**Hand-over after the customer visit: robotic lawn mower with charging station**

The customer sells garden machines to home owners who want the lawn kept short without doing it themselves. He needs a battery mower that works alone, finds its way home and charges itself. He plans 50,000 sets a year.

What he asks for:

- It drives through passages 600 mm wide and under shrubs and benches with 280 mm of clear height.
- The mower weighs at most 10 kg, so that one person can carry it; with its station at most 12 kg.
- It works on slopes up to 35%.
- A rotary cutter at 2,300 rpm cuts a strip at least 190 mm wide. The owner sets the height by hand, without tools, at least from 25 to 50 mm.
- The system runs at 18 V with a mean draw of 30 W, and mows for one hour per charge.
- It recharges within two hours from the customer's 28 V, 1.3 A mains unit. Docking needs no help.
- The station covers at most 900 x 600 mm of lawn. It feeds the boundary and guide wires that the customer's fitters lay.
- It lives outdoors in the wet all season: IP44.
- The owner sets working hours and a PIN on the machine.
- Safety follows IEC 60335-2-107. One press from above stops everything, and it stays stopped until someone restarts it on purpose. Lifting or tipping also stops it. It will bump into trees, toys and feet, and must notice.

The maker is a garden equipment firm with its own machining, press work, welding, moulding, die casting, painting and assembly. It has regular suppliers for castings, forgings, rubber, springs, wire forms, motors, battery packs and populated circuit boards.

# The design

**Grip, width and the slope**

I start with mass, because the slope depends on it. My budget is shell 2.3 kg, chassis and console 2.3, gearmotors 1.2, drive wheels 0.8, casters 0.4, cutter 0.9, battery 0.3, and boards, looms and small parts 0.8: 9.0 kg, or 88 N. On 35% the slope pulls back with 88 x 0.33 = 29 N. Rolling in grass adds some 8 N if I take a tenth of the 83 N that press on the ground. That is 37 N at the lawn.

Two driven wheels and two free casters steer by wheel speed alone and turn on the spot. Four driven wheels would grip better, but need two more gearmotors of 0.6 kg each, which takes 9.0 kg to 10.2 and breaks the 10 kg limit. I put the driven pair at the rear, since load moves there on a climb. With a wheel radius of 106 mm, each wheel needs 37 / 2 x 0.106 = 2.0 N m. The bought gearmotor gives 2.4 N m rated and 4.5 peak, at 34 rpm, or 0.38 m/s. The tyre's middle stands 41 mm outside the motor's mounting face, and the motor's own bearings carry that overhang; the supplier must confirm it.

The track is 383 mm. Each caster runs on one bent 5/16 in stainless rod, which is axle and stem in one. It trails 30 mm, and its wheel sweeps a circle of 75 mm radius about the swivel, at least 26 mm clear of the cutter's guard.

**A cutter that gives way**

A rigid steel bar for the minimum cut, 190 x 30 x 2 mm, weighs 90 g and holds about 8 J at 2,300 rpm, all of it behind a fixed edge. I choose three small blades that swing under a plastic disc. Each weighs 2.5 g, carries about 0.6 J and folds back when it hits something. The pivots lie 86 mm from the axis and the blades reach 23 mm further, so the cut is 218 mm wide. The shell's side stands 146 mm outside the blade tips, to keep feet away. That sets its width of about 510 mm.

For the height I could raise the whole chassis or only the cutter. Raising 88 N on a screw with 60 mm lead takes 840 N mm before friction; the cutter's 8 N takes 76. So the motor sits in a cup that slides on two acetal rails, and a drum with one coarse thread lifts it. The knob turns 240 degrees for 20 to 60 mm, with five settings 10 mm apart. Such a steep thread runs back by itself, so a leaf spring drops into notches in the drum's flange. I estimate its hold at 260 N mm, still to be tested.

The thread pushes the cup 36 mm ahead of its centre of mass. I set the rails 14 mm ahead of the cutter's axis, toward the thread, and guide the cup over 40 mm, so that it doesn't cock and jam. The price of drafted ribs is play: the cup can lean about 0.8 degrees, or 1.5 mm at the blade tips.

**A shell that feels, a room that stays dry**

A fixed shell with switches behind a front bar would notice only frontal hits. I float the whole shell on four rubber posts instead, with 10 mm of travel each way. A hit at 0.38 m/s carries 0.65 J, which over 10 mm is a mean force of 65 N. The front posts have necks 6 mm longer than the shell's wall needs, so the nose rises first when someone lifts the mower. Two magnets in the shell pass over Hall sensors and report both. An accelerometer reports tipping.

Under the shell, two chassis halves of glass-filled polypropylene close on a 4 mm foam cord squeezed to 2.8 mm, with 14 screws. The cutter moves in a well whose wall presses a second cord, so water that comes in round the cup or the knob's shaft stays out of the electronics. The cutter motor itself lives in that damp well with only its own seals. That keeps the sliding cup simple but stays open: the supplier must confirm IP44 for the motor's case and lead, or the motor must change. A membrane vent evens out the pressure.

**Stopping, and staying stopped**

The keypad and display lie under a sprung hatch, and a rocker behind it is the stop button. Pressing it opens a microswitch and frees the hatch. The button springs back, so a magnet in the hatch and a reed switch on the display board keep the circuit open until someone shuts the hatch. Even then the controller must wait for a start key; that logic is still to be proved. As soon as the circuit opens, the controller brakes the motors by shorting their phases, and a timing circuit then resets all three bridges.

**Coming home**

Contacts in the station's plate would lie in wet clippings. I put two bronze strips on the flanks of the nose, and two spring contacts under a hood on the station's tower. The nose spreads each contact by about 9 mm. The hood's notch lets the nose stand about 6 mm aside, so the slacker contact keeps some 3 mm of spread. I estimate 3.5 N when centred; the force at the side limit has to be tested. The plate is 775 mm long, so all four wheels stand on it when docked, which fixes the nose's height against the contacts.

**Making 50,000**

At this volume nearly every large piece is injection moulded, because bosses, cups, ribs and lugs then come with the wall. A thermoformed shell would need them all added. The moulds ask for draft, usually 1 degree, even walls, mostly of 3.5 mm (2.5 on lighter pieces), and thin ribs. Most outside pieces are ASA for sunlight, the station's plate is polypropylene, the see-through knob cover is polycarbonate, and the tyre is TPE moulded over its wheel. Blades, hub washers and charging strips are stamped. The disc's hub is turned from aluminium hexagon bar, since it needs a true 8 mm bore and threads. Motors, battery, bearings, switches, keypad and display are bought.

The battery gives 18 x 2.1 = 38 Wh. The main board stands on edge at the rear, with the plugs of the motors and the display along its top. The charging lead hangs in a slack loop between nose and chassis so that the shell can float, and the cutter's lead has slack for 40 mm of travel.

**Order of assembly**

Front posts, casters, switch and gearmotors go into the lower chassis; then height screw, rails, cutter, cords and boards. The console is built aside, with display, hatch and stop button, and screwed to the upper chassis from inside. The halves close. Battery, guard, disc and wheels follow from outside, then the knob, and last the complete shell is pushed over its posts. Blades change with one shoulder screw each, and the battery behind four screws, without opening the sealed room.

**Check against the brief**

- Passage of 600 mm: met, about 510 mm wide.
- Clear height of 280 mm: met, about 245 mm.
- Mass: met on the budget, 9.0 kg and 10.8 kg with the station's 1.8; to be weighed.
- Slope of 35%: torque met for a straight climb, 2.0 N m against 2.4; in a turn one wheel may have to give 3.9, within its peak of 4.5. Grip on wet grass is to be tested, and is the first weak spot: the slope alone asks 29 / 83 = 0.35, and more once the casters take their share. That share must be worked out from the centre of mass; if grip falls short, the tyre's lugs or the battery's place must change.
- Cut: met, 218 mm wide, 20 to 60 mm high, without tools. The motor is rated for 2,300 rpm.
- One hour at 18 V and 30 W: met, 37.8 / 30 = 1.26 h from a full, new pack. The hour needs 79% of that, so the supplier must say after how many charges the pack fades below it. The mean draw is to be tested: at its rated 0.1 N m the cutter alone delivers 24 W, so thick grass shortens the run.
- Recharge in two hours: 2.1 / 1.3 = 1.6 h at full current; the taper at the end is to be tested.
- Unaided docking: to be tested. The nose's cap passes under the hood's notch with only about 1 mm to spare, so mud on the plate could make it rub; the notch must be cut higher before release.
- Station: met, about 775 x 520 mm. Its board drives both wires.
- Hours and PIN: provided for, by keypad, display and a clock chip; the software isn't shown, and has to be tested.
- IP44 and IEC 60335-2-107, with stopping, tip and bump sensing: provided for on the mower, to be tested, save for the cutter motor's IP44 and a lift at the rear.
- IP44 of the station: missed as drawn. The 4 mm holes round the contacts' 1.6 mm leads let in a 1 mm test wire; they and the docking loop's 9 mm hole need grommets.
- Stopping when lifted: missed at the rear. Only the nose reports a lift; raised by its rear, the mower notices it only through the tilt, too late for a hand under the shell: that alarm must lie above the 19 degrees of a 35% slope, where the rear edge, 490 mm behind the casters' contact, has risen 490 x 0.33 = 160 mm. Longer necks on the rear posts are no way out, since these posts hold the shell down. Before release the rear needs lift sensing of its own, which the model still lacks. To be worked out are what moves when the rear is raised, how soon a sensor can report it, and a test that it stops the blades in time.
- 50,000 a year: the processes suit it; not costed.

design.py (build123d, millimetres) builds the pieces and their assembly, and ends with product, the parts list, where each made piece names the folder of its shop programs. Its other words: bodies: what moves as one, the first standing still; joins: how the copies of a body hold; joints: a tree, each at 0 in the pose drawn; stops: copies that meet at the end of a range; followers: pushed along until they touch; rolls: how it runs on the floor; springs: their two ends; cables: drawn only; order: each copy with the way it comes from, and how far; show: about six seconds of the product at work; along: threaded on before the wire is fixed; beside: lies by the product; bends: pressed aside as the other moves; yearly: how many are made in a year; spec: the ratings, loads, sizes and flows of such a product; drives: what moves each axis. Part 1 of 3:

FILE: design.py
"""Robotic lawn mower and its charging station. The nose points to -y; x = 0 is the mower's middle plane."""

import math
from functools import cache

from build123d import *


# ---------------------------------------------------------------- sizes

WALL, THIN, RIB, DRAFT, SHUT_OFF = 3.5, 2.5, 1.6, 1, 3  # main walls, small mouldings, ribs; usual draft, and draft where steel shuts on steel
SEAM = 0.4  # gap between two panels of the skin
SCREW, SMALL_SCREW = (4, 14), (2.9, 9.5)  # thread-forming screws: diameter, length
PILOT, CLEAR, BOSS = 3.3, 4.6, 8  # their pilot hole, clearance hole and boss
SMALL_PILOT, SMALL_CLEAR, SMALL_BOSS = 2.4, 3.4, 6
BOARD = 1.6

# The crown: the one surface on which top cover, ring and knob cover lie
CROWN_START, CROWN_STEP, CROWN_HALF = -300, 60, 240
CROWN = (49, 125, 179, 213, 227, 234, 237, 241, 243, 245, 242, 231, 206, 167)  # along the middle, nose to tail
CAMBER = (140, 129, 117, 102, 82, 66, 55, 46, 39, 37, 40, 43, 47, 50)  # its fall to the sides
SWELL, SWELL_Y, SWELL_REACH, SWELL_FROM = 25, 125, 105, 130  # the arch over each wheel

# Half outlines in plan, nose to tail
SKIRT = ((0, -316, 93), (81, -310, 94), (162, -284, 99), (225, -221, 108), (250, -125, 122), (255, -35, 138), (255, 25, 153), (254, 75, 182),
         (251, 130, 203), (242, 195, 199), (215, 255, 196), (155, 300, 199), (81, 319, 202), (0, 324, 203))  # x, y, height of the crease
COVER_ARC = ((0, -203), (47, -208), (92, -226), (124, -249))
COVER_EDGE = ((124, -249), (171, -205), (212, -132), (232, -45), (239, 30), (239, 80), (236, 130), (228, 177), (215, 217), (182, 265), (122, 298), (60, 311), (0, 314))
SHOULDER = ((0, -258), (62, -255), (122, -240), *COVER_EDGE[1:])
RING = ((0, -187), (58, -170), (103, -119), (128, -40), (137, 60), (137, 151), (117, 227), (66, 269), (0, 282))

SKIRT_FOOT, SKIRT_LEAN, BELLY = 42, 2, 0.05
HEM = ((-340, SKIRT_FOOT), (95, SKIRT_FOOT), (120, 54), (215, 160), (250, 176), (340, 180))  # lower edge of the skirt: y, z
COVER_WALL, COVER_LIP, DECK = 3.2, 6, 9  # depths under the crown
RING_CREST, RING_OPENING, RING_INNER, RING_BEVEL, RING_LIP = 26, 33, 44, 5, 8  # insets from its outer edge; depths
RING_STEP, RING_PROUD = -15, 0.8  # y at which the console's opening ends and the knob cover begins; height of its crest
DIMPLE, DIMPLE_DEPTH, DIMPLE_ROWS, DIMPLES = 2.4, 0.6, (5.5, 11, 16.5, 22), 111
COVER_SCREWS = ((88, -196), (175, -160), (208, -5), (176, 250))
RING_SCREWS = ((44, -162), (116, -20), (123, 120), (52, 259))
SCREW_SINK = 17  # floor of a screw's well under the crown

BUMPER = ((207, 30), (205, 66), (186, 94), (160, 92), (80, 87), (33, 86), (27, 159))  # half outline from the front: x, z
BUMPER_LUGS = ((58, -292, 80), (176, -249, 87))
BUMPER_DOT, BUMPER_PITCH = (2.2, 0.5), 11  # radius of a dot, its height
NOSE, NOSE_CORNERS, NOSE_DRAFT = ((34, -308.5), (51, -213)), (6, 32, 32, 6), 5  # half plan at the top
NOSE_AT, NOSE_TILT, NOSE_CAP = (0, -266, 168), 6.5, 9
NOSE_WING, STRIP_X, STRIP_LENGTH, STRIP_HIGH, STRIP_GAUGE = (51, 61), 53, 52, 5.5, 0.61
NOSE_SCREW_X, NOSE_SCREW_SEAT, STRIP_TAB, STRIP_BEND = 20, 2.8, (9, 43, 12), 1.25
APRON = ((76, 305), (90, 302), (108, 299), (135, 302), (165, 307), (192, 309))  # z, y in the middle
APRON_PLAN = ((0, 0), (60, -1.5), (105, -7), (135, -21), (155, -42), (164, -70))  # x, set-back
APRON_FRONT = 265
APRON_LUGS = ((84, 285, 186), (134, 268, 186))
GRIP, GRIP_Z, GRIP_DEPTH = (138, 30), 150, 13

POST_LENGTH, POST_FOOT, POST_TOP, POST_NECK, POST_BALL = 36, 22, 15, 9.6, 13
POSTS = ((122, -110, 145), (158, 225, 172))  # feet of the shell's posts
FLOAT, LIFT = 10, 6  # travel of the shell in a collision, each way, and up the necks of its front posts
MAGNETS, MAGNET = ((-25, -195, 177), (25, -195, 177)), (10, 4)  # for collision and for lift

# Knob cover
LID_HINGE, LID_PIN, LID_EAR, LID_TAIL, LID_OPEN = (-18.6, 220.3), 3.2, 84, 3.2, 155.5
NOTCH_Y, NOTCH_R, TICKS, TICK = -157, 28, (180, 120, 60, 0, -60), (29, 37)  # finger notch; marks for 20 to 60 mm

# Chassis
CHASSIS, CHASSIS_CORNER = ((62, -215), (138, 70), (138, 258)), 30
SPLIT, FLOOR, SUMP, SUMP_FRONT, ROOF, BROW = 145, 95, 60, 106, 192, ((-215, 158), (-134, 192))
FLANGE, GROOVE, GROOVE_DEPTH, CORD, CORD_SQUEEZED = 7, 4.5, 6, 4, 2.8
RIM_SCREWS = ((22, -226), (83.5, -177), (113.5, -65), (135, 15), (149, 92), (149, 196), (75, 269))
WELL, WELL_CORNER, WELL_GATE = ((48, -126), (48, 36)), 24, (12, 118)  # middle of the wall round the cutter; notch for its lead
WING_PLAN, WING_FOOT = ((55, -196.5), (131.5, -196.5), (137, -95), (85, -95)), 120
BAY, BAY_Y, BAY_TOP, BAY_SEAL = (64, 43), 152, 140, 2
ROOF_RIB, SUMP_RIB, FLOOR_RIB = 16, 18, 9  # depths
BATTERY, BAY_SCREWS, BAY_SOCKET_X, SOCKET_D = (60, 39, 73.6), ((44, 132), (44, 172)), -12, 16
SWITCH_AT, SWITCH_HOLE, CHARGE_INLET, INLET_D, VENT_AT, VENT_D = (84, 205), (19.2, 13), (0, -165), 12, (112, 190), 12
CORE, CORE_X, CUTTER_LEAD = 1.6, 1.2, 4  # cores of the charging lead and their place in its grommets; lead of the cutter motor
MAIN_BOARD, MAIN_BOARD_AT, MAIN_BOARD_STAYS = (210, 100), (0, 238, 116), (-48, 0, 48)
SENSOR_BOARD, SENSOR_BOARD_AT = (76, 52), (0, -195, 128)
BOARD_GRIP, BOARD_KEY = 6, (2.6, 3)  # ribs stand so far in from a board's ends, and lap into notches in its lower edge
MAIN_PLUGS = {"right": (72, 38), "cutter": (24, 38), "left": (-72, 38), "display": (-24, 38), "sensor": (-82, 2), "charge": (-82, -24), "battery": (60, -24), "switch": (82, -24)}
SENSOR_PLUG, DISPLAY_PLUGS = (0, 0), {"main": (-8, -18), "keypad": (0, -35), "stop": (28, -24), "display": (0, 34)}
STATION_PLUGS = {"socket": (0, -22), "antenna": (30, -22), "contacts": (0, 40)}

# Drive wheels
AXLE_Y, WHEEL_R, WHEEL_X, WHEEL_WIDTH = 148, 106, 175, 33
RIM_R, TYRE_R, LUGS, LUG = 98, 101.5, 20, 4.5
WEB, CAP_R, CAP_LOBE, SPOKES, SLOT, CAP_DISH, SNAP_ARM, SLOT_BEAD = 15, 94, 99, 6, (44, 90, 11), 4, 6.2, 1.2
HEXAGON, HUB_CIRCLE, WASHER = 25.4, 8.2, (28, 1.52)  # hubs of wheels and disc: across flats, radius of their screws
PAD_X, GASKET, MOTOR_CIRCLE, MOTOR_BORE, MOTOR_SCREWS, MOTOR_FLANGE = 150, 0.85, 27, 42.5, (30, 150, 270), 4

# Casters
SWIVEL, TRAIL, CASTER_R, CASTER_HALF, CASTER_PIN = (130, -195), 30, 45, 22, 28
STEM, STEM_BEND, STEM_LEG, STEM_ARM, STEM_TOP, STEM_END, STEM_CHAMFER = 7.938, 12, 38, 100, 150, 24, 0.6
TOWER_FOOT, BUSH, BEARING, BEARING_Z, CLIP = 118, (10, 15, 10), (7.95, 22, 7), 13, (13, 1)
STEM_WASHER, STEM_PIN = (8.4, 16, 1.6), (2.5, 14)  # the lower bush stands on a washer, and that on a cross pin through the stem
STEM_WASHER_Z = TOWER_FOOT - 1 - STEM_WASHER[2]
STEM_PIN_Z = STEM_WASHER_Z - STEM_PIN[0] / 2

# Cutter, drawn at 40 mm
CUT, CUT_RANGE, CUTTER_Y = 40, 20, -20
DISC_R, DISC_Z, PIVOT_R = 98, 42, 86
BLADE, BLADE_REACH, BLADE_BEVEL, BLADE_HOLE, BLADE_INSERT = (35, 18, 0.61), 23, 15, 5.7, (5, 6)
HUB_Z, HUB_HEX, HUB_LENGTH, HUB_NECK, SHAFT, SET_SCREW_Z, HUB_TAP, HUB_CHAMFER = 47, 13, 20, 22, 8, 16.5, (3.3, 12, 10), 0.5
GUARD_R, GUARD_Z, GUARD_CIRCLE, GUARD_SKIRT, GUARD_SCREWS = 117, 58, 20.5, 38, (30, 150, 270)
CUP_Z, CUP_TOP, CUP_D, CUP_RIB, CUP_RIB_Z, CUTTER_CIRCLE, CUTTER_SCREWS = 70, 160, 52, (38, 4), 120, 14, (90, 210, 330)
RAIL, RAIL_X, RAIL_Y = (9.5, 10.4, ROOF - FLOOR - 2 * WALL - 0.6), 32, -34  # the rails stand toward the height screw, so that the cup doesn't cock in them
KNOB_Y, KNOB_D, KNOB_Z, KNOB_CAP, KNOB_PINS, POINTER, KNOB_SHAFT = -80, 64, 206, 30, 10, 60, (5.5, 4.4)
LEAD, DRUM_R, DRUM_Z, DRUM_FLANGE, RAMP, RAMP_Z, FINGER, JOURNAL = 60, 26, 101, 33, 3.5, 148, 4, 15
KNOB_TURN = 360 * CUT_RANGE / LEAD
LEAF, LEAF_X, LEAF_ROOT, LEAF_Z, LEAF_BEND, LEAF_TAIL = (0.61, 7), 30.2, 33, 109, 2.5, 5
LEAF_SLOPE, LEAF_SET = 6, 5  # degrees as it sits, and further when free: 7 N in a notch hold 260 N mm against the cutter's 75

# Console, hatch and stop button
CONSOLE, CONSOLE_Z, CONSOLE_TOP, CONSOLE_CORNERS = ((90, -10), (90, 244)), 193.8, 202, (8, 86, 86, 8)
SHELF_X, SHELF_BACK, SHELF_TOP = 46, 19, 214
BULKHEAD_Y = 10  # the sealed room begins behind the hinge pins
DESK, DESK_TOP, WINDOW, WINDOW_Y, KEYPAD, KEYPAD_TAIL = ((71, 39), (71, 174)), 224, (64, 30), 84, (124, 118, 0.8), 156
DESK_SCREWS, TRAY_SCREWS, TRAY_PILOT = ((60, 160),), ((60, 31), (36, 222)), 11.5  # the tray's hold down both ends of the seal
CONSOLE_SCREWS, CONSOLE_SEAL, CONSOLE_OPENING = DESK_SCREWS + TRAY_SCREWS, 3, ((50, 60), (50, 152))
DISPLAY_BOARD, DISPLAY_BOARD_AT, DISPLAY_HOLES = (96, 84), (0, 104, 213.6), (42, 36)
HINGE, PIN, HINGE_PIN, HATCH_OPEN, HATCH_TAIL = (-3, 207), 3, 65, 90, 5
POD, POD_BROW, POD_LEAN, POD_CORNERS = ((79, 21), (85, 240)), 10, 4, (12, 82, 82, 12)
POD_FOOT, POD_TOP, POD_SEAM = 203, 234, 180.8
DOME_Y, DOME_R, DOME_TOP, GROOVES, GROOVE_LENGTH = 160, (71, 65), 240, (159, 164, 169, 174), 69
PAD_CHORD, PAD_HIGH, PAD_PINS = 197, 4, ((34, 204),)
ROCKER, ROCKER_LUG, STOP_TRAVEL, LATCH = (190, 207), 70, 7, (30, 2)
STOP_SPRING_AT, STOP_SPRING, STOP_SWITCH_AT, STOP_SWITCH = (-14, 212), (9, 0.8), (20, 202), (20, 6.4, 10)
COIL, COIL_X, COIL_LEG = (1.2, 3.5, 10, 1.35), 26.5, 15  # hatch spring: wire, radius, turns, pitch
HATCH_MAGNET, REED_ASIDE = (26, 114, 227.5), 10  # the shut hatch's magnet closes a reed switch on the display board, which lies aside of its axis

# Charging station, about its own middle
STATION = Location((579, -73, 0), (0, 0, -7.6))
PLATE = ((98, -328), (134, -403), (244, -394), (261, -130), (250, 80), (227, 291), (152, 308), (134, 358), (100, 372))
PLATE_TOP = ((113, -272), (140, -366), (231, -360), (243, -130), (238, 80), (219, 284), (147, 303), (130, 354), (99, 367))
PLATE_CORNERS, PLATE_Z, PLATE_EDGE, STEPS = (14, 18, 48, 900, 900, 24, 16, 14, 14), 12, 3, (0.22, 0.44, 0.66)
FIELDS = (((16, -254), (112, -254), (146, -329), (213, -326), (229, -160), (229, -85), (164, -85), (104, -190), (16, -190)),
          ((16, -172), (96, -172), (159, -59), (230, -58), (224, 130), (156, 130), (101, 22), (16, 20)),
          ((16, 45), (93, 47), (149, 155), (222, 158), (211, 274), (122, 292), (101, 132), (16, 126)))
FIELD_DEPTH, STUD, STUD_HIGH, STUD_PITCH, PLATE_RIBS = 0.6, 4, 1.6, (12, 14), 64
ANCHORS, ANCHOR = ((-180, -344), (180, -344), (0, -259), (-124, 338), (124, 338)), (10, 17)
TOWER, TOWER_CORNERS, TOWER_FACE = ((85, 148), (111, 282), (106, 362)), (24, 300, 16, 16, 300, 24), ((150, 276), (0, 298))
TOWER_HEAD, TOWER_SEAM, TOWER_TOP = ((103, 270), (88, 332)), 110, 196
FOOT, TONGUE, LAMP_Z, SOCKET_Z = ((140, 24), (300, 39)), ((41, 147), (32, 163)), 158, 50
POCKET, POCKET_DEPTH = ((35, 84), (41, 102), (45, 230)), 5  # half of the recess in its face: x, z
HOOD_FOOT, HOOD_TOP = ((0, 168), (110, 186), (107.6, 282), (102.6, 357.6), (0, 360)), ((0, 173), (105, 191), (103, 268), (92, 326), (0, 337))
HOOD_CORNERS, HOOD_CROWN, HOOD_CENTRE, HOOD_NOTCH = (400, 42, 200, 9, 400, 9, 200, 42), ((0, 216), (98, 213.2), (200, 191)), 313, (112, 197)
HOOD_HEM = ((150, 184), (208, 182), (252, 170), (278, 146), (283, TOWER_SEAM + 0.6), (380, TOWER_SEAM + 0.6))  # y, z
CONTACT, CONTACT_AT, CONTACT_LEGS = (0.61, 16), (72, 279, 184), (18, 54, 30)
CONTACT_BENDS, CONTACT_BEND, CONTACT_TAIL = (75, 50), 1.25, 6  # the nose spreads each by 9 mm, more than it can stand aside in the hood's notch
STATION_BOARD, STATION_BOARD_AT = (110, 100), (0, 324, 139)
TOWER_SCREWS, HOOD_SCREWS, STATION_INLET = ((72, 182), (88, 272)), ((70, 312),), (30, 330)
ANTENNA_X, ANTENNA_Y, ANTENNA_Z = 128, -198, 6  # the docking loop under the plate


# ---------------------------------------------------------------- features that many pieces share

UP, DOWN, RIGHT, BACK = Vector(0, 0, 1), Vector(0, 0, -1), Vector(1, 0, 0), Vector(0, 1, 0)


def tan(degrees):
    return math.tan(math.radians(degrees))


def polar(radius, degrees, x=0, y=0):
    return x + radius * math.cos(math.radians(degrees)), y + radius * math.sin(math.radians(degrees))


def both(places):
    """Places on the right, and their mirror images on the left."""
    return [(side * x, *rest) for x, *rest in places for side in (1, -1)]


def whole(half):
    """A closed outline from its right half."""
    return [*half, *((-x, y) for x, y in reversed(half) if x)]


def peg(at, d, length, way=UP, draft=DRAFT):
    """A boss or a core pin: d across at its root, narrowing along way."""
    place = Plane(at, z_dir=way)
    return Solid.make_cone(d / 2, d / 2 - length * tan(draft), length, place) if draft else Solid.make_cylinder(d / 2, length, place)


def rod(at, d, length, way=UP):
    return peg(at, d, length, way, 0)


def rounded(corners, z=0, r=0, inset=0):
    """A level outline through corners (anticlockwise), rounded by r and moved inward by inset."""
    points, radii, ends, edges = [Vector(x, y, z) for x, y in corners], r if isinstance(r, (tuple, list)) else [r] * len(corners), [], []
    for before, p, after, radius in zip(points[-1:] + points, points, points[1:] + points[:1], radii):
        a, b = (p - before).normalized(), (after - p).normalized()
        turn = math.atan2(a.cross(b).Z, a.dot(b))
        p += UP.cross(a + b) * (inset / (1 + a.dot(b)))
        radius = max(radius - math.copysign(1, turn) * inset, 0.4) if radius else 0
        run = radius * math.tan(abs(turn) / 2)
        ends.append((p - a * run, p + (b - a).normalized() * (radius / math.cos(turn / 2) - radius), p + b * run))
    for corner, following in zip(ends, ends[1:] + ends[:1]):
        if (corner[0] - corner[2]).length > 1e-6:
            edges.append(Edge.make_three_point_arc(*corner))
        edges.append(Edge.make_line(corner[2], following[0]))
    return Wire(edges)


def tapered(corners, z0, z1, r=0, draft=DRAFT, inset=0):
    """A drafted extrusion: the outline holds at z0 and narrows toward z1."""
    if not draft:
        return Solid.extrude(Face(rounded(corners, z0, r, inset)), UP * (z1 - z0))
    return Solid.make_loft([rounded(corners, z0, r, inset), rounded(corners, z1, r, inset + abs(z1 - z0) * tan(draft))], True)


def oblong(x, y, wide, long):
    return [(x - wide / 2, y - long / 2), (x + wide / 2, y - long / 2), (x + wide / 2, y + long / 2), (x - wide / 2, y + long / 2)]


def block(x, y, wide, long, z0, z1, r=0, draft=DRAFT):
    return tapered(oblong(x, y, wide, long), z0, z1, r, draft)


def rib(a, b, z0, z1, thick=RIB, draft=0.5):
    """A rib from a to b in plan, thick at z0."""
    a, b = Vector(*a), Vector(*b)
    across = UP.cross(b - a).normalized() * (thick / 2)
    return tapered([(p.X, p.Y) for p in (a - across, b - across, b + across, a + across)], z0, z1, 0, draft)


def sideways(profile, x0=-300, x1=300, r=0):
    """A side view (y, z; anticlockwise) drawn out along x."""
    return Solid.extrude(Plane.YZ.offset(x0) * Face(rounded(profile, 0, r)), RIGHT * (x1 - x0))


def lengthways(profile, y0, y1, r=0, draft=0, inset=0):
    """A front view (x, z; anticlockwise) drawn out along y, narrowing toward y1."""
    return Plane.XZ * tapered(profile, -y0, -y1, r, draft, inset)


def turned(profile):
    """A half section (radius, z) revolved about z."""
    return Solid.revolve(Face(Wire.make_polygon([(r, 0, z) for r, z in profile])), 360, Axis.Z)


def hexagon(across):
    return [polar(across / math.sqrt(3), 60 * k) for k in range(6)]


def within(body, features):
    """Bosses or holes, cut off where they leave a body."""
    return Compound(features) - (block(0, 0, 900, 900, -200, 400, draft=0) - body)


def under_line(line, lift=0, r=0):
    """All that lies under a line of the side view."""
    (first, _), (last, _) = line[0], line[-1]
    return sideways([(first, -60), (last, -60), *((y, z + lift) for y, z in reversed(line))], r=[0, 0, 0, *[r] * (len(line) - 2), 0])


# ---------------------------------------------------------------- the sculpted skin


def blend(values, y):
    k = min(max(int((y - CROWN_START) // CROWN_STEP), 0), len(values) - 4)
    u = (y - CROWN_START) / CROWN_STEP - k
    weights = ((1 - u) ** 3, 3 * u**3 - 6 * u**2 + 4, -3 * u**3 + 3 * u**2 + 3 * u + 1, u**3)
    return sum(v * w for v, w in zip(values[k:], weights)) / 6


def crown(x, y):
    """Height of the top surface."""
    side, along = abs(x) / CROWN_HALF, min(abs(y - SWELL_Y) / SWELL_REACH, 1)
    arch = SWELL * (1 - along**2) ** 2 * (max(abs(x) - SWELL_FROM, 0) / (CROWN_HALF - SWELL_FROM)) ** 2
    return blend(CROWN, y) - blend(CAMBER, y) * (0.6 * side**2 + 0.4 * side**4) + arch


def crown_normal(x, y):
    return Vector(crown(x - 0.5, y) - crown(x + 0.5, y), crown(x, y - 0.5) - crown(x, y + 0.5), 1).normalized()


def on_crown(x, y, depth=0):
    """The point over x, y that lies depth inside the top surface."""
    return Vector(x, y, crown(x, y) - depth / crown_normal(x, y).Z)


@cache
def under_crown(depth):
    """All that lies deeper than depth under the top surface."""
    grid = [[on_crown(x, y, depth) for x in range(-260, 261, 20)] for y in range(-280, 341, 20)]
    return Solid.extrude(Face.make_surface_from_array_of_points(grid, 0.02, min_deg=3), DOWN * 320)


@cache
def track(half, count=48):
    """A smooth symmetric outline at even steps: each point with its inward direction in plan."""
    points = [Vector(*p) for p in half]
    other = [Vector(-p.X, p.Y, p.Z) for p in reversed(points) if p.X]
    closed = not points[0].X and not points[-1].X
    curve = Edge.make_spline(other + points if points[-1].X else points + other, periodic=closed)
    steps = [k / count for k in range(count + (not closed))]
    return [(curve @ s, UP.cross(curve % s).normalized()) for s in steps]


def spline(points, tangents=None):
    return Edge.make_spline(points, tangents, parameters=[float(k) for k in range(len(points))], scale=False)


def loop(points, spans=6):
    """A closed smooth line through points, in a few spans."""
    count, step = len(points), len(points) // spans
    at = lambda k: points[k % count]
    slope = lambda k: ((at(k + 1) - at(k - 1)) * 8 - (at(k + 2) - at(k - 2))) / 12
    return Wire([spline([at(k + i) for i in range(step + 1)], [slope(k), slope(k + step)]) for k in range(step // 2, count, step)])


def along(half, inset, depth=None, z=None):
    """Points of an outline moved inward: on the crown at a depth, or level at z."""
    plan = [p + n * inset for p, n in track(half)]
    return [on_crown(p.X, p.Y, depth) if z is None else Vector(p.X, p.Y, z) for p in plan]


def ring_line(inset, depth=None, z=None):
    return loop(along(RING, inset, depth, z))


def cover_line(inset, depth=None, z=None):
    """The top cover's edge: the arc behind the nose and the long way round, which meet in two points."""
    arc, edge = track(COVER_ARC, 10), track(COVER_EDGE, 48)
    (tip, a), (_, b) = arc[-1], edge[0]
    tip = tip + (a + b) * (inset / (1 + a.dot(b)))
    other = Vector(-tip.X, tip.Y)
    runs = [other, *(p + n * inset for p, n in arc[1:-1]), tip], [tip, *(p + n * inset for p, n in edge[1:-1]), other]
    return Wire([spline([on_crown(p.X, p.Y, depth) if z is None else Vector(p.X, p.Y, z) for p in run]) for run in runs])


def skin(*runs, closed=False):
    """A solid whose faces are lofted through runs of outlines; its first and last outlines are flat, unless it closes on itself."""
    faces = [face for run in runs for face in Shell.make_loft(run, len(run) == 2).faces()]
    solid = Solid(Shell(faces + ([] if closed else [Face(runs[0][0]), Face(runs[-1][-1])])))
    return solid.fix()


def hoop(line, section):
    """A section (inset, depth) carried round an outline on the crown."""
    wires = [line(*corner) for corner in section]
    return skin(*zip(wires, wires[1:] + wires[:1]), closed=True)


def sheath(line, inset, draft=1.5):
    """What lies inside an outline on the crown, with walls that widen downward by draft."""
    reach = 14
    wires = [line(inset - 140 * tan(draft), z=100), line(inset - reach * tan(draft), reach), line(inset + reach * tan(draft), -reach), line(inset + reach * tan(draft), z=280)]
    return skin(*zip(wires, wires[1:]))


def skirt_line(z, depth=0):
    return [Vector(p.X, p.Y, z) + n * ((z - SKIRT_FOOT) * tan(SKIRT_LEAN) + depth) for p, n in track(SKIRT)]


def skirt_body(depth, z0=20, z1=175):
    return skin([loop(skirt_line(z, depth)) for z in (z0, z1)])


@cache
def shell_body(depth):
    """The shell as one solid: skirt, crease, shoulder and the deck under the top cover; depth gives the room inside it."""
    crease = [p + n * ((p.Z - SKIRT_FOOT) * tan(SKIRT_LEAN)) for p, n in track(SKIRT)]
    edge, inner = along(SHOULDER, 0, DECK), along(RING, 0, DECK)
    belly = [(a + b) / 2 + (b - a).cross(UP.cross(n)) * BELLY for a, b, (_, n) in zip(crease, edge, track(SKIRT))]
    deck = [[on_crown(*tuple(a + (b - a) * share)[:2], DECK) for a, b in zip(edge, inner)] for share in (0.33, 0.67)]
    rows = [skirt_line(30 - 2 * depth), crease, belly, edge, *deck, inner, along(RING, 32, DECK), along(RING, 64, DECK)]
    moved = [skirt_line(30 - 2 * depth, depth)]
    for j, row in enumerate(rows[1:], 1):
        moved.append([])
        for i, p in enumerate(row):
            ahead = row[(i + 1) % len(row)] - row[i - 1]
            a = ahead.cross(p - rows[j - 1][i]).normalized()
            b = ahead.cross(rows[j + 1][i] - p).normalized() if j + 1 < len(rows) else a
            moved[-1].append(p - (a + b) * (depth / (1 + a.dot(b))))
    w = [loop(row) for row in moved + [[Vector(p.X / 3, p.Y / 2, 262 - 2 * depth) for p in inner]]]
    return skin(w[0:2], w[1:4], w[3:7], w[6:9], w[8:10])


def nose_place():
    return Location(NOSE_AT, (NOSE_TILT, 0, 0))


@cache
def nose_body(depth):
    """The tower that carries the charging nose."""
    top, foot, ((front, tip), (rear, tail)) = 180, 86 - depth, NOSE
    spread, lean = (top - foot) * tan(NOSE_DRAFT), (top - foot) * tan(SKIRT_LEAN)
    base = [(front + spread, tip - lean), (rear + spread + (rear - front) * (spread + lean) / (tail - tip), tail + spread)]
    tower = Solid.make_loft([rounded(whole(base), foot, NOSE_CORNERS, depth), rounded(whole(NOSE), top, NOSE_CORNERS, depth)], True)
    return tower - nose_place() * block(0, 0, 200, 200, -depth, 40, draft=0)


def nose_dish(depth):
    """The hollow behind the nose, where the shell would stand higher than the tower."""
    return nose_place() * tapered([(x, y - NOSE_AT[1]) for x, y in whole(NOSE)], -depth, 25, NOSE_CORNERS, -8, -2.5 - depth * 0.87)


@cache
def hull(depth):
    return shell_body(depth) - nose_dish(depth) + nose_body(depth)


def wells():
    """Cups in the shell's deck: x, y, height of the floor, bore, hole."""
    screws = [(x, y, round(crown(x, y)) - SCREW_SINK, BOSS + 2.5, CLEAR) for x, y in both(COVER_SCREWS + RING_SCREWS)]
    return screws + [(x, y, z + POST_LENGTH + WALL, POST_BALL + 4, POST_NECK + 0.4) for x, y, z in both(POSTS)]


def bumper_zone(inset=0):
    """Where the bumper lies in the shell: a band along the skirt, and a tab up the nose."""
    zone = lengthways(whole(BUMPER), -300, -340, [0, 0, 14, 0, 0, 4, 4, 4, 4, 0, 0, 14, 0, 0], 0.6, inset)
    band = lengthways(whole(BUMPER[:-1]), -300, -215, [0, 0, 14, 0, 0, 0, 0, 0, 0, 14, 0, 0], -0.6, inset)
    return zone + band


def lug(x, y, z, way):
    """A tab with two gussets under a boss of the shell; it grows from a panel that lies along way"""
    root, tip = y + way * 45, y - way * 6
    channel = [(x + dx, z + dz) for dx, dz in whole([(5, 0), (5, -40), (7, -40), (7, WALL)])]
    slope = sideways([(tip, z - 0.5), (root, z - 36), (root, z + 6), (tip, z + 6)][::way])
    return (lengthways(channel, root, tip, 0, 0.5, -45 * tan(0.5)) & slope) - lug_hole(x, y, z)


def lug_hole(x, y, z, length=6):
    return rod((x, y, z - 1), CLEAR, length)


# ---------------------------------------------------------------- floating shell


def make_shell():
    hung = [(x, y, z + WALL) for x, y, z in both(BUMPER_LUGS + APRON_LUGS)]
    hinge_y, hinge_z = LID_HINGE
    with BuildPart() as shell:
        add(hull(0))
        add(hull(WALL), mode=Mode.SUBTRACT)
        add(under_line(HEM, r=40), mode=Mode.SUBTRACT)
        # opening for the bumper
        add(bumper_zone(-SEAM), mode=Mode.SUBTRACT)
        # land that the top cover fits over
        add(hoop(cover_line, [(2.9, DECK + 1.6), (3.1, COVER_WALL + 0.5), (4.9, COVER_WALL + 0.5), (5.1, DECK + 1.6)]))
        # collar round the console, and the openings for console and knob
        collar = skin([ring_line(RING_OPENING - 3.6, z=206), ring_line(RING_OPENING - 4.1, DECK + 1.5)], [ring_line(RING_OPENING - 4.1, DECK + 1.5), ring_line(50, z=250)])
        add(collar & block(0, RING_STEP + 200, 300, 396, 260, 190, draft=0.5) & under_crown(DECK + 0.8))
        add(console_opening(-1), mode=Mode.SUBTRACT)
        add(sheath(ring_line, RING_INNER + 3) & block(0, NOTCH_Y + NOTCH_R + 103, 300, 200, 200, 270), mode=Mode.SUBTRACT)
        # cradles for the knob cover's pins
        add([block(x, hinge_y + 0.8, 14.4, 9.4, hinge_z + 0.5, hinge_z - LID_TAIL - 2) for x, in both([(LID_EAR + 3.2,)])])
        add(lid_cradles(), mode=Mode.SUBTRACT)
        # cups for the posts and for the screws of cover and ring
        cups = [peg((x, y, z - WALL), bore + 4.6, 45, draft=-DRAFT) for x, y, z, bore, _ in wells()]
        bosses = [peg((x, y, z), BOSS, 60, draft=-0.5) for x, y, z in hung] + [peg((x, y, z), MAGNET[0] + 4, 30, draft=-DRAFT) for x, y, z in MAGNETS]
        add(within(shell_body(WALL / 2), cups + bosses))
        add([peg((x, y, z), bore, 40, draft=-DRAFT) + rod((x, y, z - 4), hole, 5) for x, y, z, bore, hole in wells()], mode=Mode.SUBTRACT)
        pilots = [peg((x, y, z - 1), PILOT, 38, draft=0.5) for x, y, z in hung]
        seats = [rod((x, y, z - 1), MAGNET[0] + 0.15, MAGNET[1] + 1) + peg((x, y, z), MAGNET[0] - 1.5, 20) for x, y, z in MAGNETS]
        add(within(shell_body(WALL - 0.5), pilots + seats), mode=Mode.SUBTRACT)
        # holes for the nose's screws and the charging lead
        add([rod(tuple((nose_place() * Pos(x, y, 0)).position + DOWN * 6), d, 10) for x, y, d in ((NOSE_SCREW_X, 0, 3.9), (-NOSE_SCREW_X, 0, 3.9), (0, 0, INLET_D))], mode=Mode.SUBTRACT)
        add([nose_place() * peg((x, 0, -NOSE_SCREW_SEAT), 6.4, 2, DOWN, -10) for x, in both([(NOSE_SCREW_X,)])], mode=Mode.SUBTRACT)
    return shell.part


def lid_cradles():
    """Room for the knob cover's tail, and the slots in which its pins lie."""
    hinge_y, hinge_z = LID_HINGE
    return [block(0, hinge_y, 2 * LID_EAR + 0.6, 19, hinge_z - 7, 260, draft=-SHUT_OFF),
            block(0, hinge_y, 2 * LID_EAR + 17, LID_PIN + 0.3, hinge_z - LID_PIN / 2 - 0.1, 260, draft=-DRAFT)]


def pin_notch():
    """The ring closes over the knob cover's pins."""
    return block(0, LID_HINGE[0], 2 * LID_EAR + 17, LID_PIN + 1, LID_HINGE[1] + LID_PIN / 2 + 0.2, 200, draft=-3)


def console_opening(inset=0, draft=1.5):
    """The opening in ring and shell in which the console stands."""
    return sheath(ring_line, RING_OPENING + inset, draft) & block(0, RING_STEP + 200 + inset, 300, 400, 195, 270, draft=0.5)


def make_top_cover():
    with BuildPart() as cover:
        add(sheath(cover_line, 0) & under_crown(0))
        add(under_crown(COVER_LIP), mode=Mode.SUBTRACT)
        add(sheath(cover_line, THIN) & under_crown(COVER_WALL), mode=Mode.SUBTRACT)
        add(sheath(ring_line, -SEAM, -1.5), mode=Mode.SUBTRACT)
        add(screw_bosses(COVER_SCREWS))
        add(screw_pilots(COVER_SCREWS), mode=Mode.SUBTRACT)
    return cover.part


def screw_bosses(places):
    """Bosses under the crown that reach down into the shell's cups."""
    return within(under_crown(1.4), [peg((x, y, round(crown(x, y)) - SCREW_SINK), BOSS - 0.6, 25, draft=-DRAFT) for x, y in both(places)])


def screw_pilots(places):
    return [peg((x, y, round(crown(x, y)) - SCREW_SINK), PILOT, SCREW_SINK - 4, draft=0.5) for x, y in both(places)]


def dimples():
    """Rows of shallow dimples in the ring's band."""
    marks = []
    for row, inset in enumerate(DIMPLE_ROWS):
        for p, n in track(RING, 2 * DIMPLES)[row % 2::2]:
            outer, inner = on_crown(p.X, p.Y), on_crown(*tuple(p + n * RING_CREST)[:2], -RING_PROUD)
            centre = outer + (inner - outer) * (inset / RING_CREST) + crown_normal(p.X, p.Y) * (DIMPLE - DIMPLE_DEPTH)
            marks.append(Solid.make_sphere(DIMPLE, Plane(centre, x_dir=UP, z_dir=n)))
    return marks


def make_ring():
    section = [(-0.2, RING_LIP), (0, 0), (RING_CREST, -RING_PROUD), (RING_INNER, RING_BEVEL), (RING_INNER + 0.1, RING_LIP),
               (RING_INNER - 3, RING_LIP - 0.9), (RING_CREST - 0.5, 2.2), (2.2, COVER_WALL), (1.9, RING_LIP)]
    with BuildPart() as ring:
        add(hoop(ring_line, section))
        add(console_opening(0, -1.5), mode=Mode.SUBTRACT)
        add(screw_bosses(RING_SCREWS))
        add(screw_pilots(RING_SCREWS), mode=Mode.SUBTRACT)
        add(pin_notch(), mode=Mode.SUBTRACT)
        add(dimples(), mode=Mode.SUBTRACT)
    return ring.part


def make_knob_cover():
    hinge_y, hinge_z = LID_HINGE
    front = lambda inset: sheath(ring_line, RING_INNER + inset) & block(0, hinge_y + LID_TAIL - 100, 300, 200, 190, 260, draft=0)
    with BuildPart() as lid:
        add(front(SEAM + 0.2) & under_crown(RING_BEVEL))
        add(under_crown(DECK - 0.2), mode=Mode.SUBTRACT)
        add(sheath(ring_line, RING_INNER + 2.6) & under_crown(RING_BEVEL + THIN) & block(0, KNOB_Y, 2 * LID_EAR - 4, 200, 200, 240), mode=Mode.SUBTRACT)
        add(peg((0, NOTCH_Y, 205), 2 * NOTCH_R - 1, 30, draft=-3), mode=Mode.SUBTRACT)
        # ears and hinge pins
        add([block(x, hinge_y + 1, 20, 20, 215, 240, draft=0) for x, in both([(LID_EAR + 10,)])], mode=Mode.SUBTRACT)
        ear = [(hinge_y - 2.7, hinge_z - 2.7), (hinge_y + 2.7, hinge_z - 2.7), (hinge_y + 2.8, hinge_z + 5), (hinge_y - 2.8, hinge_z + 5)]
        add([sideways(ear, x - 1.5, x + 1.5, (2.6, 2.6, 0, 0)) for x, in both([(LID_EAR - 1.5,)])])
        add([rod((side * (LID_EAR - 1), hinge_y, hinge_z), LID_PIN, 9, RIGHT * side) for side in (1, -1)])
        marks = [rib(polar(TICK[0], a, 0, KNOB_Y), polar(TICK[1], a, 0, KNOB_Y), 240, 215, 1, 0) for a in TICKS]
        add(Compound(marks) - under_crown(RING_BEVEL + 0.4), mode=Mode.SUBTRACT)
    return lid.part


def bumper_dots():
    """Rows of raised dots on the bumper's face."""
    dots, (end, _), (tab, top) = [], BUMPER[1], BUMPER[-1]
    for row, z in enumerate(range(SKIRT_FOOT + 7, top - 4, BUMPER_PITCH)):
        for p, n in track(SKIRT, 306)[row % 2::2]:
            if p.Y < 0 and abs(p.X) < (end - 18 if z < BUMPER[-2][1] - 3 else tab - 4):
                centre = Vector(p.X, p.Y, z) + n * ((z - SKIRT_FOOT) * tan(SKIRT_LEAN) + BUMPER_DOT[0] - BUMPER_DOT[1])
                dots.append(Solid.make_sphere(BUMPER_DOT[0], Plane(centre, x_dir=n)))
    return dots


def make_front_bumper():
    with BuildPart() as bumper:
        add(skirt_body(0, SKIRT_FOOT) & bumper_zone())
        add(bumper_dots())
        add(skirt_body(WALL), mode=Mode.SUBTRACT)
        add(within(skirt_body(WALL / 2), [lug(x, y, z, -1) for x, y, z in both(BUMPER_LUGS)]))
    return bumper.part


@cache
def apron_body(depth):
    """The rear apron as one solid, with its grip recess; depth gives the room before it."""
    plan, sections = track(tuple((x, -y) for x, y in APRON_PLAN), 16), []
    for z, y in ((APRON[0][0] - 14, APRON[0][1] + 2), *APRON, (APRON[-1][0] + 20, APRON[-1][1] + 1)):
        face = spline([Vector(p.X + n.X * depth, y - p.Y - n.Y * depth, z) for p, n in plan])
        sections.append(Wire([face, Edge.make_line(face @ 1, face @ 0)]))
    recess = lengthways(oblong(0, GRIP_Z, *GRIP), APRON[3][1] + 3, APRON[3][1] + 3 - GRIP_DEPTH - depth, GRIP[1] / 2 - 1, 12, -depth)
    mouth = lengthways(oblong(0, GRIP_Z, *GRIP), APRON[3][1] + 3, 330, GRIP[1] / 2 - 1, -12, -depth)
    return Solid.make_loft(sections) - (recess + mouth)


def make_rear_apron():
    low, high = APRON[0][0], APRON[-1][0]
    with BuildPart() as apron:
        add(apron_body(0) & lengthways(oblong(0, (low + high) / 2, 360, high - low), APRON_FRONT, 330))
        add(apron_body(WALL), mode=Mode.SUBTRACT)
        add(within(apron_body(WALL / 2), [lug(x, y, z, 1) for x, y, z in both(APRON_LUGS)]))
    return apron.part


def nose_cap_body(depth):
    """The nose's cap with its two wings, about the middle of the tower's top."""
    plan, (reach, length) = [(x, y - NOSE_AT[1]) for x, y in whole(NOSE)], NOSE_WING
    cap = tapered(plan, -depth, NOSE_CAP - depth, NOSE_CORNERS, 8, depth * 0.85 - 1)
    cap = cap.fillet(3.2 - depth, cap.faces().sort_by(Axis.Z)[-1].edges())
    section = [(reach - depth, -depth), (reach - depth - 0.3, STRIP_HIGH - depth), (30, NOSE_CAP - 0.8 - depth)]
    return cap + (lengthways(whole(section), -40, 40) & block(0, 0, 200, length - 2 * depth, -depth, 20, draft=2))


def make_charging_nose():
    with BuildPart() as nose:
        add(nose_cap_body(0))
        add(nose_cap_body(2), mode=Mode.SUBTRACT)
        add([peg((x, 0, STRIP_GAUGE), SMALL_BOSS, NOSE_CAP - 1.5, draft=-DRAFT) for x, in both([(NOSE_SCREW_X,)])])
        add([peg((x, 0, STRIP_GAUGE), SMALL_PILOT, 6.6, draft=0.5) for x, in both([(NOSE_SCREW_X,)])], mode=Mode.SUBTRACT)
        add(strip_notches(), mode=Mode.SUBTRACT)
    return nose.part


def strip_notches():
    return [block(x, 0, 16, STRIP_LENGTH + 0.4, STRIP_GAUGE, -1, draft=-3) for x, in both([(STRIP_TAB[1] + 7.8,)])]


def strip_section(start, heading, legs, bends, radius, gauge):
    """The section of a bent strip: straight legs along its middle, with bends between them (left is positive)."""
    p, a, sides = Vector(*start), heading, ([], [])
    normal = lambda angle: Vector(*polar(1, angle + 90))
    for leg, bend in zip(legs, (*bends, 0)):
        q = p + Vector(*polar(leg, a))
        centre = q + normal(a) * math.copysign(radius + gauge / 2, bend)
        arm = lambda share, out: centre - normal(a + bend * share) * (math.copysign(radius + gauge / 2, bend) - out)
        for edges, out in zip(sides, (gauge / 2, -gauge / 2)):
            edges.append(Edge.make_line(p + normal(a) * out, q + normal(a) * out))
            if bend:
                edges.append(Edge.make_three_point_arc(arm(0, out), arm(0.5, out), arm(1, out)))
        p, a = arm(1, 0), a + bend
    left, right = sides
    return Face(Wire([*left, Edge.make_line(left[-1] @ 1, right[-1] @ 1), *right, Edge.make_line(right[0] @ 0, left[0] @ 0)]))


def strip_legs():
    outer = STRIP_BEND + STRIP_GAUGE
    return STRIP_X - outer - STRIP_TAB[0], STRIP_HIGH - outer


def make_charging_strip():
    start, shoulder, wide = STRIP_TAB
    with BuildPart() as strip:
        extrude(Plane.XZ * strip_section((start, STRIP_GAUGE / 2), 0, strip_legs(), (90,), STRIP_BEND, STRIP_GAUGE), STRIP_LENGTH / 2, both=True)
        add([block(shoulder - 25, side * (wide / 2 + 20), 50, 40, -1, 2, 1, 0) for side in (1, -1)], mode=Mode.SUBTRACT)
        with Locations((NOSE_SCREW_X, 0, STRIP_GAUGE)):
            Hole(SMALL_CLEAR / 2, 2)
    return strip.part


def rubber_post(play):
    """A stem that bends in a collision; its head is pushed through a socket of the shell"""
    neck = POST_LENGTH + WALL + play
    with BuildPart() as post:
        with BuildSketch(Plane.XZ):
            with BuildLine():
                Polyline((POST_BALL / 2, neck), (POST_NECK / 2, neck), (POST_NECK / 2, POST_LENGTH), (POST_TOP / 2, POST_LENGTH), (POST_TOP / 2 + 1.5, 8), (POST_FOOT / 2, 2.5),
                         (POST_FOOT / 2, 0), (3, 0), (3, 10), (0, 10), (0, neck + 6.4))
                ThreePointArc((0, neck + 6.4), (POST_BALL * 0.35, neck + 4.5), (POST_BALL / 2, neck))
            make_face()
        revolve(axis=Axis.Z)
    return post.part


def make_shell_post():
    return rubber_post(0.2)


def make_lift_post():
    """The shell's nose can rise on its long neck, away from the lift sensor."""
    return rubber_post(LIFT)


# ---------------------------------------------------------------- chassis


def chassis_band(z0, z1, outer, inner, draft=DRAFT, plan=CHASSIS, corner=CHASSIS_CORNER):
    """A rib that runs round an outline between two insets, thick at z0."""
    return tapered(whole(plan), z0, z1, corner, draft, outer) - tapered(whole(plan), z0, z1, corner, -draft, inner)


def well_band(z0, z1, outer, inner, draft=DRAFT):
    return chassis_band(z0, z1, outer, inner, draft, WELL, WELL_CORNER)


def tub_body(depth):
    """The lower chassis as one solid: shallow over the cutter, deep round the drives."""
    step = [(-300, 0), (SUMP_FRONT + 4 + depth, 0), (SUMP_FRONT + depth, FLOOR + depth), (-300, FLOOR + depth)]
    return tapered(whole(CHASSIS), SPLIT, SUMP + depth, CHASSIS_CORNER, 1.5, depth) - sideways(step, r=(0, 0, 5 + depth, 0))


def bay_body(depth):
    return block(0, BAY_Y, BAY[0] + 2 * depth, BAY[1] + 2 * depth, SUMP, BAY_TOP + depth, 6 + depth)


def axle_plane(side, x):
    """Looks outward along the rear axle."""
    return Plane((side * x, AXLE_Y, WHEEL_R), x_dir=(0, side, 0), z_dir=(side, 0, 0))


def motor_bore(side):
    return axle_plane(side, PAD_X) * peg((0, 0, 0), MOTOR_BORE + 0.4, 20, DOWN, 0.5)


def board_ribs(at, size, root, facing, between=()):
    """Notched ribs that take the lower or the upper edge of an upright board."""
    (_, y, z), (wide, high) = at, size
    way, y = math.copysign(1, z - root), y + facing * BOARD / 2
    edge = z - way * high / 2 + (BOARD_KEY[1] if way > 0 else 0.3)
    ribs = [block(x, y, 2, 14, edge + way * 7, root, draft=-0.5) for x in (wide / 2 - BOARD_GRIP, BOARD_GRIP - wide / 2, *between)]
    return [r - block(0, y, wide, BOARD + 0.3, edge, edge + way * 8, draft=-2) for r in ribs]


def mirrored(runs):
    """Ribs on the right, each from point to point, and their mirror images."""
    return [((side * ax, ay), (side * bx, by)) for (ax, ay), (bx, by) in runs for side in (1, -1)]


def rail_sockets(z0, z1):
    deep, wide, _ = RAIL
    return [block(x, RAIL_Y, deep + 4.4, wide + 4.4, z0, z1) - block(x, RAIL_Y, deep + 0.1, wide + 0.1, z0, z1, draft=-DRAFT) for x, in both([(RAIL_X + deep / 2,)])]


def make_lower_chassis():
    floor, (swivel_x, swivel_y) = FLOOR + WALL, SWIVEL
    wings = [[(side * x, y) for x, y in WING_PLAN][::side] for side in (1, -1)]
    with BuildPart() as tub:
        add(tub_body(0))
        add(tapered(whole(CHASSIS), SPLIT, SPLIT - GROOVE_DEPTH - THIN, CHASSIS_CORNER, DRAFT, -FLANGE))
        # wings that carry the casters and the front posts
        add([tapered(w, SPLIT, WING_FOOT, 8) - tapered(w, SPLIT - WALL, WING_FOOT, 8, -DRAFT / 2, THIN + 0.4) for w in wings])
        add([peg((x, y, SPLIT), BUSH[0] + 6, SPLIT - TOWER_FOOT, DOWN) for x, y in both([SWIVEL])])
        add([rib((side * swivel_x, swivel_y), (side * 76, -150), SPLIT - 1, WING_FOOT, 2.2) for side in (1, -1)])
        add([rib((side * 80, -132), (side * 133.5, -132), SPLIT - 1, WING_FOOT, 2.2) for side in (1, -1)])
        add([peg((x, y, SPLIT), BOSS + 1, 15, DOWN) for x, y in both(RIM_SCREWS)])
        # seats of the gearmotors
        for side in (1, -1):
            seat = axle_plane(side, PAD_X)
            add([seat * peg((0, 0, 0), MOTOR_BORE + 5.6, 16, DOWN, -DRAFT), *(seat * peg((*polar(MOTOR_CIRCLE, a), 0), BOSS - 0.4, 16, DOWN, -DRAFT) for a in MOTOR_SCREWS)])
        add(tub_body(WALL), mode=Mode.SUBTRACT)
        add([motor_bore(side) for side in (1, -1)], mode=Mode.SUBTRACT)
        add([axle_plane(side, PAD_X) * peg((*polar(MOTOR_CIRCLE, a), 0), PILOT, 14.2, DOWN, 0.5) for side in (1, -1) for a in MOTOR_SCREWS], mode=Mode.SUBTRACT)
        # groove for the sealing cord, and the holes round it
        add(chassis_band(SPLIT, SPLIT - GROOVE_DEPTH, -GROOVE, 0), mode=Mode.SUBTRACT)
        add([peg((x, y, SPLIT), PILOT, 12.5, DOWN, 0.5) for x, y in both(RIM_SCREWS)], mode=Mode.SUBTRACT)
        add([peg((x, y, (SPLIT + TOWER_FOOT) / 2), BUSH[0] - 0.2, 15, way, -0.5) for x, y in both([SWIVEL]) for way in (UP, DOWN)], mode=Mode.SUBTRACT)
        add([rod((x, y, z - WALL), 5.5, WALL) for x, y, z in both(POSTS[:1])], mode=Mode.SUBTRACT)
        # the cutter's well: groove, rail sockets with gaps for the cup's ribs, pivot of the height screw, seat of its locking spring
        add([well_band(floor, floor + GROOVE_DEPTH, -GROOVE / 2 - 2, -GROOVE / 2), well_band(floor, floor + GROOVE_DEPTH, GROOVE / 2, GROOVE / 2 + 2)])
        add(rail_sockets(floor, floor + 6))
        add(block(0, RAIL_Y, 2 * RAIL_X + 2, CUP_RIB[1] + 1.4, floor, floor + 7, draft=-DRAFT), mode=Mode.SUBTRACT)
        add(Pos(0, KNOB_Y) * turned([(0, floor), (9.6, floor), (9.5, DRUM_Z), (6.85, DRUM_Z), (6.7, DRUM_Z + 8), (6, DRUM_Z + 9), (0, DRUM_Z + 9)]))
        add(Pos(0, KNOB_Y) * turned([(0, FLOOR), (6.6, FLOOR), (6.5, DRUM_Z - 3), (4.3, DRUM_Z - 1), (4.1, DRUM_Z + 6.5), (0, DRUM_Z + 6.5)]), mode=Mode.SUBTRACT)
        add([peg((LEAF_X, KNOB_Y + LEAF_ROOT, LEAF_Z), SMALL_BOSS + 1, LEAF_Z - floor, DOWN, -DRAFT), block(LEAF_X, KNOB_Y + LEAF_ROOT + 6.2, 8, 2, LEAF_Z + 2, floor, draft=-DRAFT)])
        add([rod((LEAF_X, KNOB_Y + LEAF_ROOT, FLOOR), SMALL_PILOT, LEAF_Z - FLOOR), peg((0, CUTTER_Y, FLOOR), CUP_D + 3, WALL)], mode=Mode.SUBTRACT)
        # battery bay, open downward
        add([bay_body(THIN), *(peg((x, y, SUMP + 1), BOSS + 0.6, 13) for x, y in both(BAY_SCREWS))])
        add([bay_body(0), rod((BAY_SOCKET_X, BAY_Y, BAY_TOP), SOCKET_D, 4), *(peg((x, y, SUMP), PILOT, 11.5, draft=0.5) for x, y in both(BAY_SCREWS))], mode=Mode.SUBTRACT)
        # ribs of the floor and of the boards; main switch and charging lead
        front = mirrored([((51, y), (140, y)) for y in (-92, -25, 20)] + [((x, y), (x, SUMP_FRONT + 2)) for x, y in ((24, 39), (66, -92), (95, -25))])
        front += [((-140, y), (140, y)) for y in (62, 86)]
        back = mirrored([((x, SUMP_FRONT + 2), (x, 219)) for x in (60, 108)] + [((33, y), (140, y)) for y in (146, 186)]) + [((-140, 219), (140, 219))]
        add([rib(a, b, floor - 1, floor + FLOOR_RIB, 2.2) & tub_body(WALL / 2) for a, b in front])
        add([rib(a, b, SUMP + 2, SUMP + WALL + SUMP_RIB, 2.4) & tub_body(WALL / 2) for a, b in back])
        add(board_ribs(MAIN_BOARD_AT, MAIN_BOARD, SUMP + WALL, -1) + board_ribs(SENSOR_BOARD_AT, SENSOR_BOARD, floor, 1))
        add([block(*SWITCH_AT, *SWITCH_HOLE, SUMP, SUMP + WALL, draft=0), rod((*CHARGE_INLET, FLOOR), INLET_D, WALL)], mode=Mode.SUBTRACT)
    return tub.part


def lid_body(depth):
    """The upper chassis as one solid, with its sloping brow."""
    (front, low), (back, high) = BROW
    slope = (high - low) / (back - front)
    brow = [(-260, low - slope * (front + 260) - depth * 1.08), (back + depth * 0.2, ROOF - depth), (300, ROOF - depth)]
    return tapered(whole(CHASSIS), SPLIT, ROOF + 5, CHASSIS_CORNER, 3, depth) & under_line(brow, r=20 - depth)


def pedestals(depth):
    """The rear posts stand on these."""
    return [peg((x, y, z - depth), POST_FOOT + 1 - 2 * depth, z - depth - SPLIT, DOWN, -2) for x, y, z in both(POSTS[1:])]

def make_upper_chassis():
    ceiling, tip = ROOF - WALL, FLOOR + WALL + CORD_SQUEEZED
    with BuildPart() as lid:
        add(lid_body(0))
        add(tapered(whole(CHASSIS), SPLIT, SPLIT + WALL, CHASSIS_CORNER, DRAFT, -FLANGE))
        add([peg((x, y, SPLIT), BOSS + 3, WALL) for x, y in both(RIM_SCREWS)])
        add(pedestals(0))
        add([rib((side * (x - 8), y + dy), (side * 134, y + 3 * dy), SPLIT + 1, z - 1, 2.4) for x, y, z in POSTS[1:] for side in (1, -1) for dy in (-5, 4)])
        add([lid_body(WALL), *pedestals(WALL)], mode=Mode.SUBTRACT)
        # tongues that press the two sealing cords; the inner one is the wall of the cutter's well
        add(chassis_band(SPLIT, SPLIT - GROOVE_DEPTH + CORD_SQUEEZED, -GROOVE + 1, -1))
        add(well_band(ceiling, tip, -1.95, 1.95, 0.5) - block(0, WELL[1][1], WELL_GATE[0], 10, WELL_GATE[1], tip, draft=-DRAFT))
        add(rail_sockets(ceiling, ceiling - 6))
        add(peg((0, KNOB_Y, ceiling), JOURNAL + 6, 3, DOWN))
        add(board_ribs(MAIN_BOARD_AT, MAIN_BOARD, ceiling, -1, MAIN_BOARD_STAYS))
        add([r & lid_body(WALL / 2) for r in board_ribs(SENSOR_BOARD_AT, SENSOR_BOARD, ceiling, 1)])
        # ribs under the roof, which bears a blow on the stop button
        runs = mirrored([((48, y), (140, y)) for y in (-100, -50, 0)] + [((52, y), (140, y)) for y in (84, 126)] + [((x, y), (x, 226)) for x, y in ((72, -100), (100, 0))])
        runs += [((-140, y), (140, y)) for y in (44, 174, 212)]
        add([rib(a, b, ceiling + 1, ceiling - ROOF_RIB, 2.4) & lid_body(WALL / 2) for a, b in runs])
        add([rod((x, y, SPLIT), CLEAR, WALL) for x, y in both(RIM_SCREWS)], mode=Mode.SUBTRACT)
        add([rod((x, y, z - WALL), 5.5, WALL) for x, y, z in both(POSTS[1:])], mode=Mode.SUBTRACT)
        add([rod((x, y, ceiling), CLEAR, WALL) for x, y in both(CONSOLE_SCREWS)], mode=Mode.SUBTRACT)
        add([tapered(whole(CONSOLE_OPENING), ceiling, ROOF, 8), peg((0, KNOB_Y, ceiling - 3), JOURNAL + 0.5, WALL + 3, draft=0.5), rod((*VENT_AT, ceiling), VENT_D, WALL)], mode=Mode.SUBTRACT)
    return lid.part


def make_battery_cover():
    """Drawn with its inner face on z = 0."""
    with BuildPart() as cover:
        add(block(0, 0, BAY[0] + 38, BAY[1] + 16, 0, -THIN, 9))
        # a spigot that carries the battery, and a fence round its foot
        add(block(0, 0, BAY[0] - 1, BAY[1] - 1, 0, BAY_SEAL + 7, 5.5, 0.5) - block(0, 0, BAY[0] - 7.6, BAY[1] - 7.6, 0, BAY_SEAL + 7, 3, -DRAFT))
        add(block(0, 0, BATTERY[0] + 0.4, BATTERY[1] + 0.4, BAY_SEAL + 4, BAY_SEAL + 7, 9, -DRAFT), mode=Mode.SUBTRACT)
        with BuildSketch():
            with Locations([(x, y - BAY_Y) for x, y in both(BAY_SCREWS)]):
                Circle(BOSS / 2)
        extrude(amount=BAY_SEAL)
        with Locations([(x, y - BAY_Y, BAY_SEAL) for x, y in both(BAY_SCREWS)]):
            Hole(CLEAR / 2)
    return cover.part


def make_battery_seal():
    with BuildPart() as seal:
        with BuildSketch():
            RectangleRounded(BAY[0] + 12, BAY[1] + 12, 11)
            RectangleRounded(BAY[0] - 0.9, BAY[1] - 0.9, 5.5, mode=Mode.SUBTRACT)
        extrude(amount=1.5 * BAY_SEAL)
    return seal.part


def bare_board(size):
    wide, high = size
    with BuildPart() as board:
        with BuildSketch():
            Rectangle(wide, high)
            with Locations([(x, -high / 2) for x, in both([(wide / 2 - BOARD_GRIP,)])]):
                RectangleRounded(BOARD_KEY[0], 2 * BOARD_KEY[1], 0.6, mode=Mode.SUBTRACT)
        extrude(amount=BOARD)
    return board.part


def make_main_board():
    return bare_board(MAIN_BOARD)


def make_sensor_board():
    return bare_board(SENSOR_BOARD)


def make_station_board():
    return bare_board(STATION_BOARD)


def make_display_board():
    with BuildPart() as board:
        with BuildSketch():
            Rectangle(*DISPLAY_BOARD)
            with GridLocations(2 * DISPLAY_HOLES[0], 2 * DISPLAY_HOLES[1], 2, 2):
                Circle(1.6, mode=Mode.SUBTRACT)
        extrude(amount=BOARD)
    return board.part


# ---------------------------------------------------------------- drive wheels, about their axis; z points outward


def hub_screws():
    return [polar(HUB_CIRCLE, a) for a in (0, 120, 240)]


def hexagon_socket(floor, mouth):
    """The wall that takes a hexagon hub."""
    return tapered(hexagon(HEXAGON + 5.6), floor, mouth, 3) - tapered(hexagon(HEXAGON + 0.1), floor, mouth, 0, -0.5)


def make_wheel():
    middle, edge = WHEEL_WIDTH / 2, WHEEL_WIDTH / 2 * tan(DRAFT)
    with BuildPart() as wheel:
        with BuildSketch(Plane.XZ):
            Polygon((0, WEB), (RIM_R - 3.4, WEB), (RIM_R - 3.4 + edge, 0), (RIM_R - edge, 0), (RIM_R, middle), (RIM_R - edge, WHEEL_WIDTH), (RIM_R - 3.4 + edge, WHEEL_WIDTH),
                    (RIM_R - 3.4, WEB + WALL), (0, WEB + WALL), align=None)
        revolve(axis=Axis.Z)
        add(hexagon_socket(WEB, 3))
        # ribs, and teeth that key the tyre
        add([rib(polar(HEXAGON / 2 + 2, a), polar(RIM_R - 2, a), WEB, 4, 2.2) for a in range(15, 375, 30)])
        with BuildSketch(Plane.XY.offset(middle - 1.25)):
            with PolarLocations(RIM_R, 12, 15):
                Rectangle(2.4, 12)
        extrude(amount=2.5)
        with BuildSketch(Plane.XY.offset(WEB)):
            with PolarLocations(SLOT[1] + 1.7, SPOKES):
                Rectangle(3.6, 7.4)
            with Locations(hub_screws()):
                Circle(2.2)
        extrude(amount=WALL, mode=Mode.SUBTRACT)
    return wheel.part


def make_tyre():
    middle = WHEEL_WIDTH / 2
    with BuildPart() as tyre:
        with BuildSketch(Plane.XZ):
            Polygon((RIM_R - 2, 0), (TYRE_R - 0.6, 0), (TYRE_R, middle), (TYRE_R - 0.6, WHEEL_WIDTH), (RIM_R - 2, WHEEL_WIDTH), align=None)
        revolve(axis=Axis.Z)
        lug_plan = [(TYRE_R - 1.5, -LUG / 2 - 0.8), (WHEEL_R, -LUG / 2 + 0.4), (WHEEL_R, LUG / 2 - 0.4), (TYRE_R - 1.5, LUG / 2 + 0.8)]
        for end, start in ((0.4, 0), (WHEEL_WIDTH - 0.4, 180 / LUGS)):
            with PolarLocations(0, LUGS, start):
                add(tapered(lug_plan, middle, end))
        add(make_wheel(), mode=Mode.SUBTRACT)
    return tyre.part


def hub_cap_slot(z0, z1, draft, inset=0):
    inner, outer, wide = SLOT
    return tapered(oblong((inner + outer + 0.3) / 2, 0, outer + 0.3 - inner, wide), z0, z1, (5, 2.4, 2.4, 5), draft, inset)
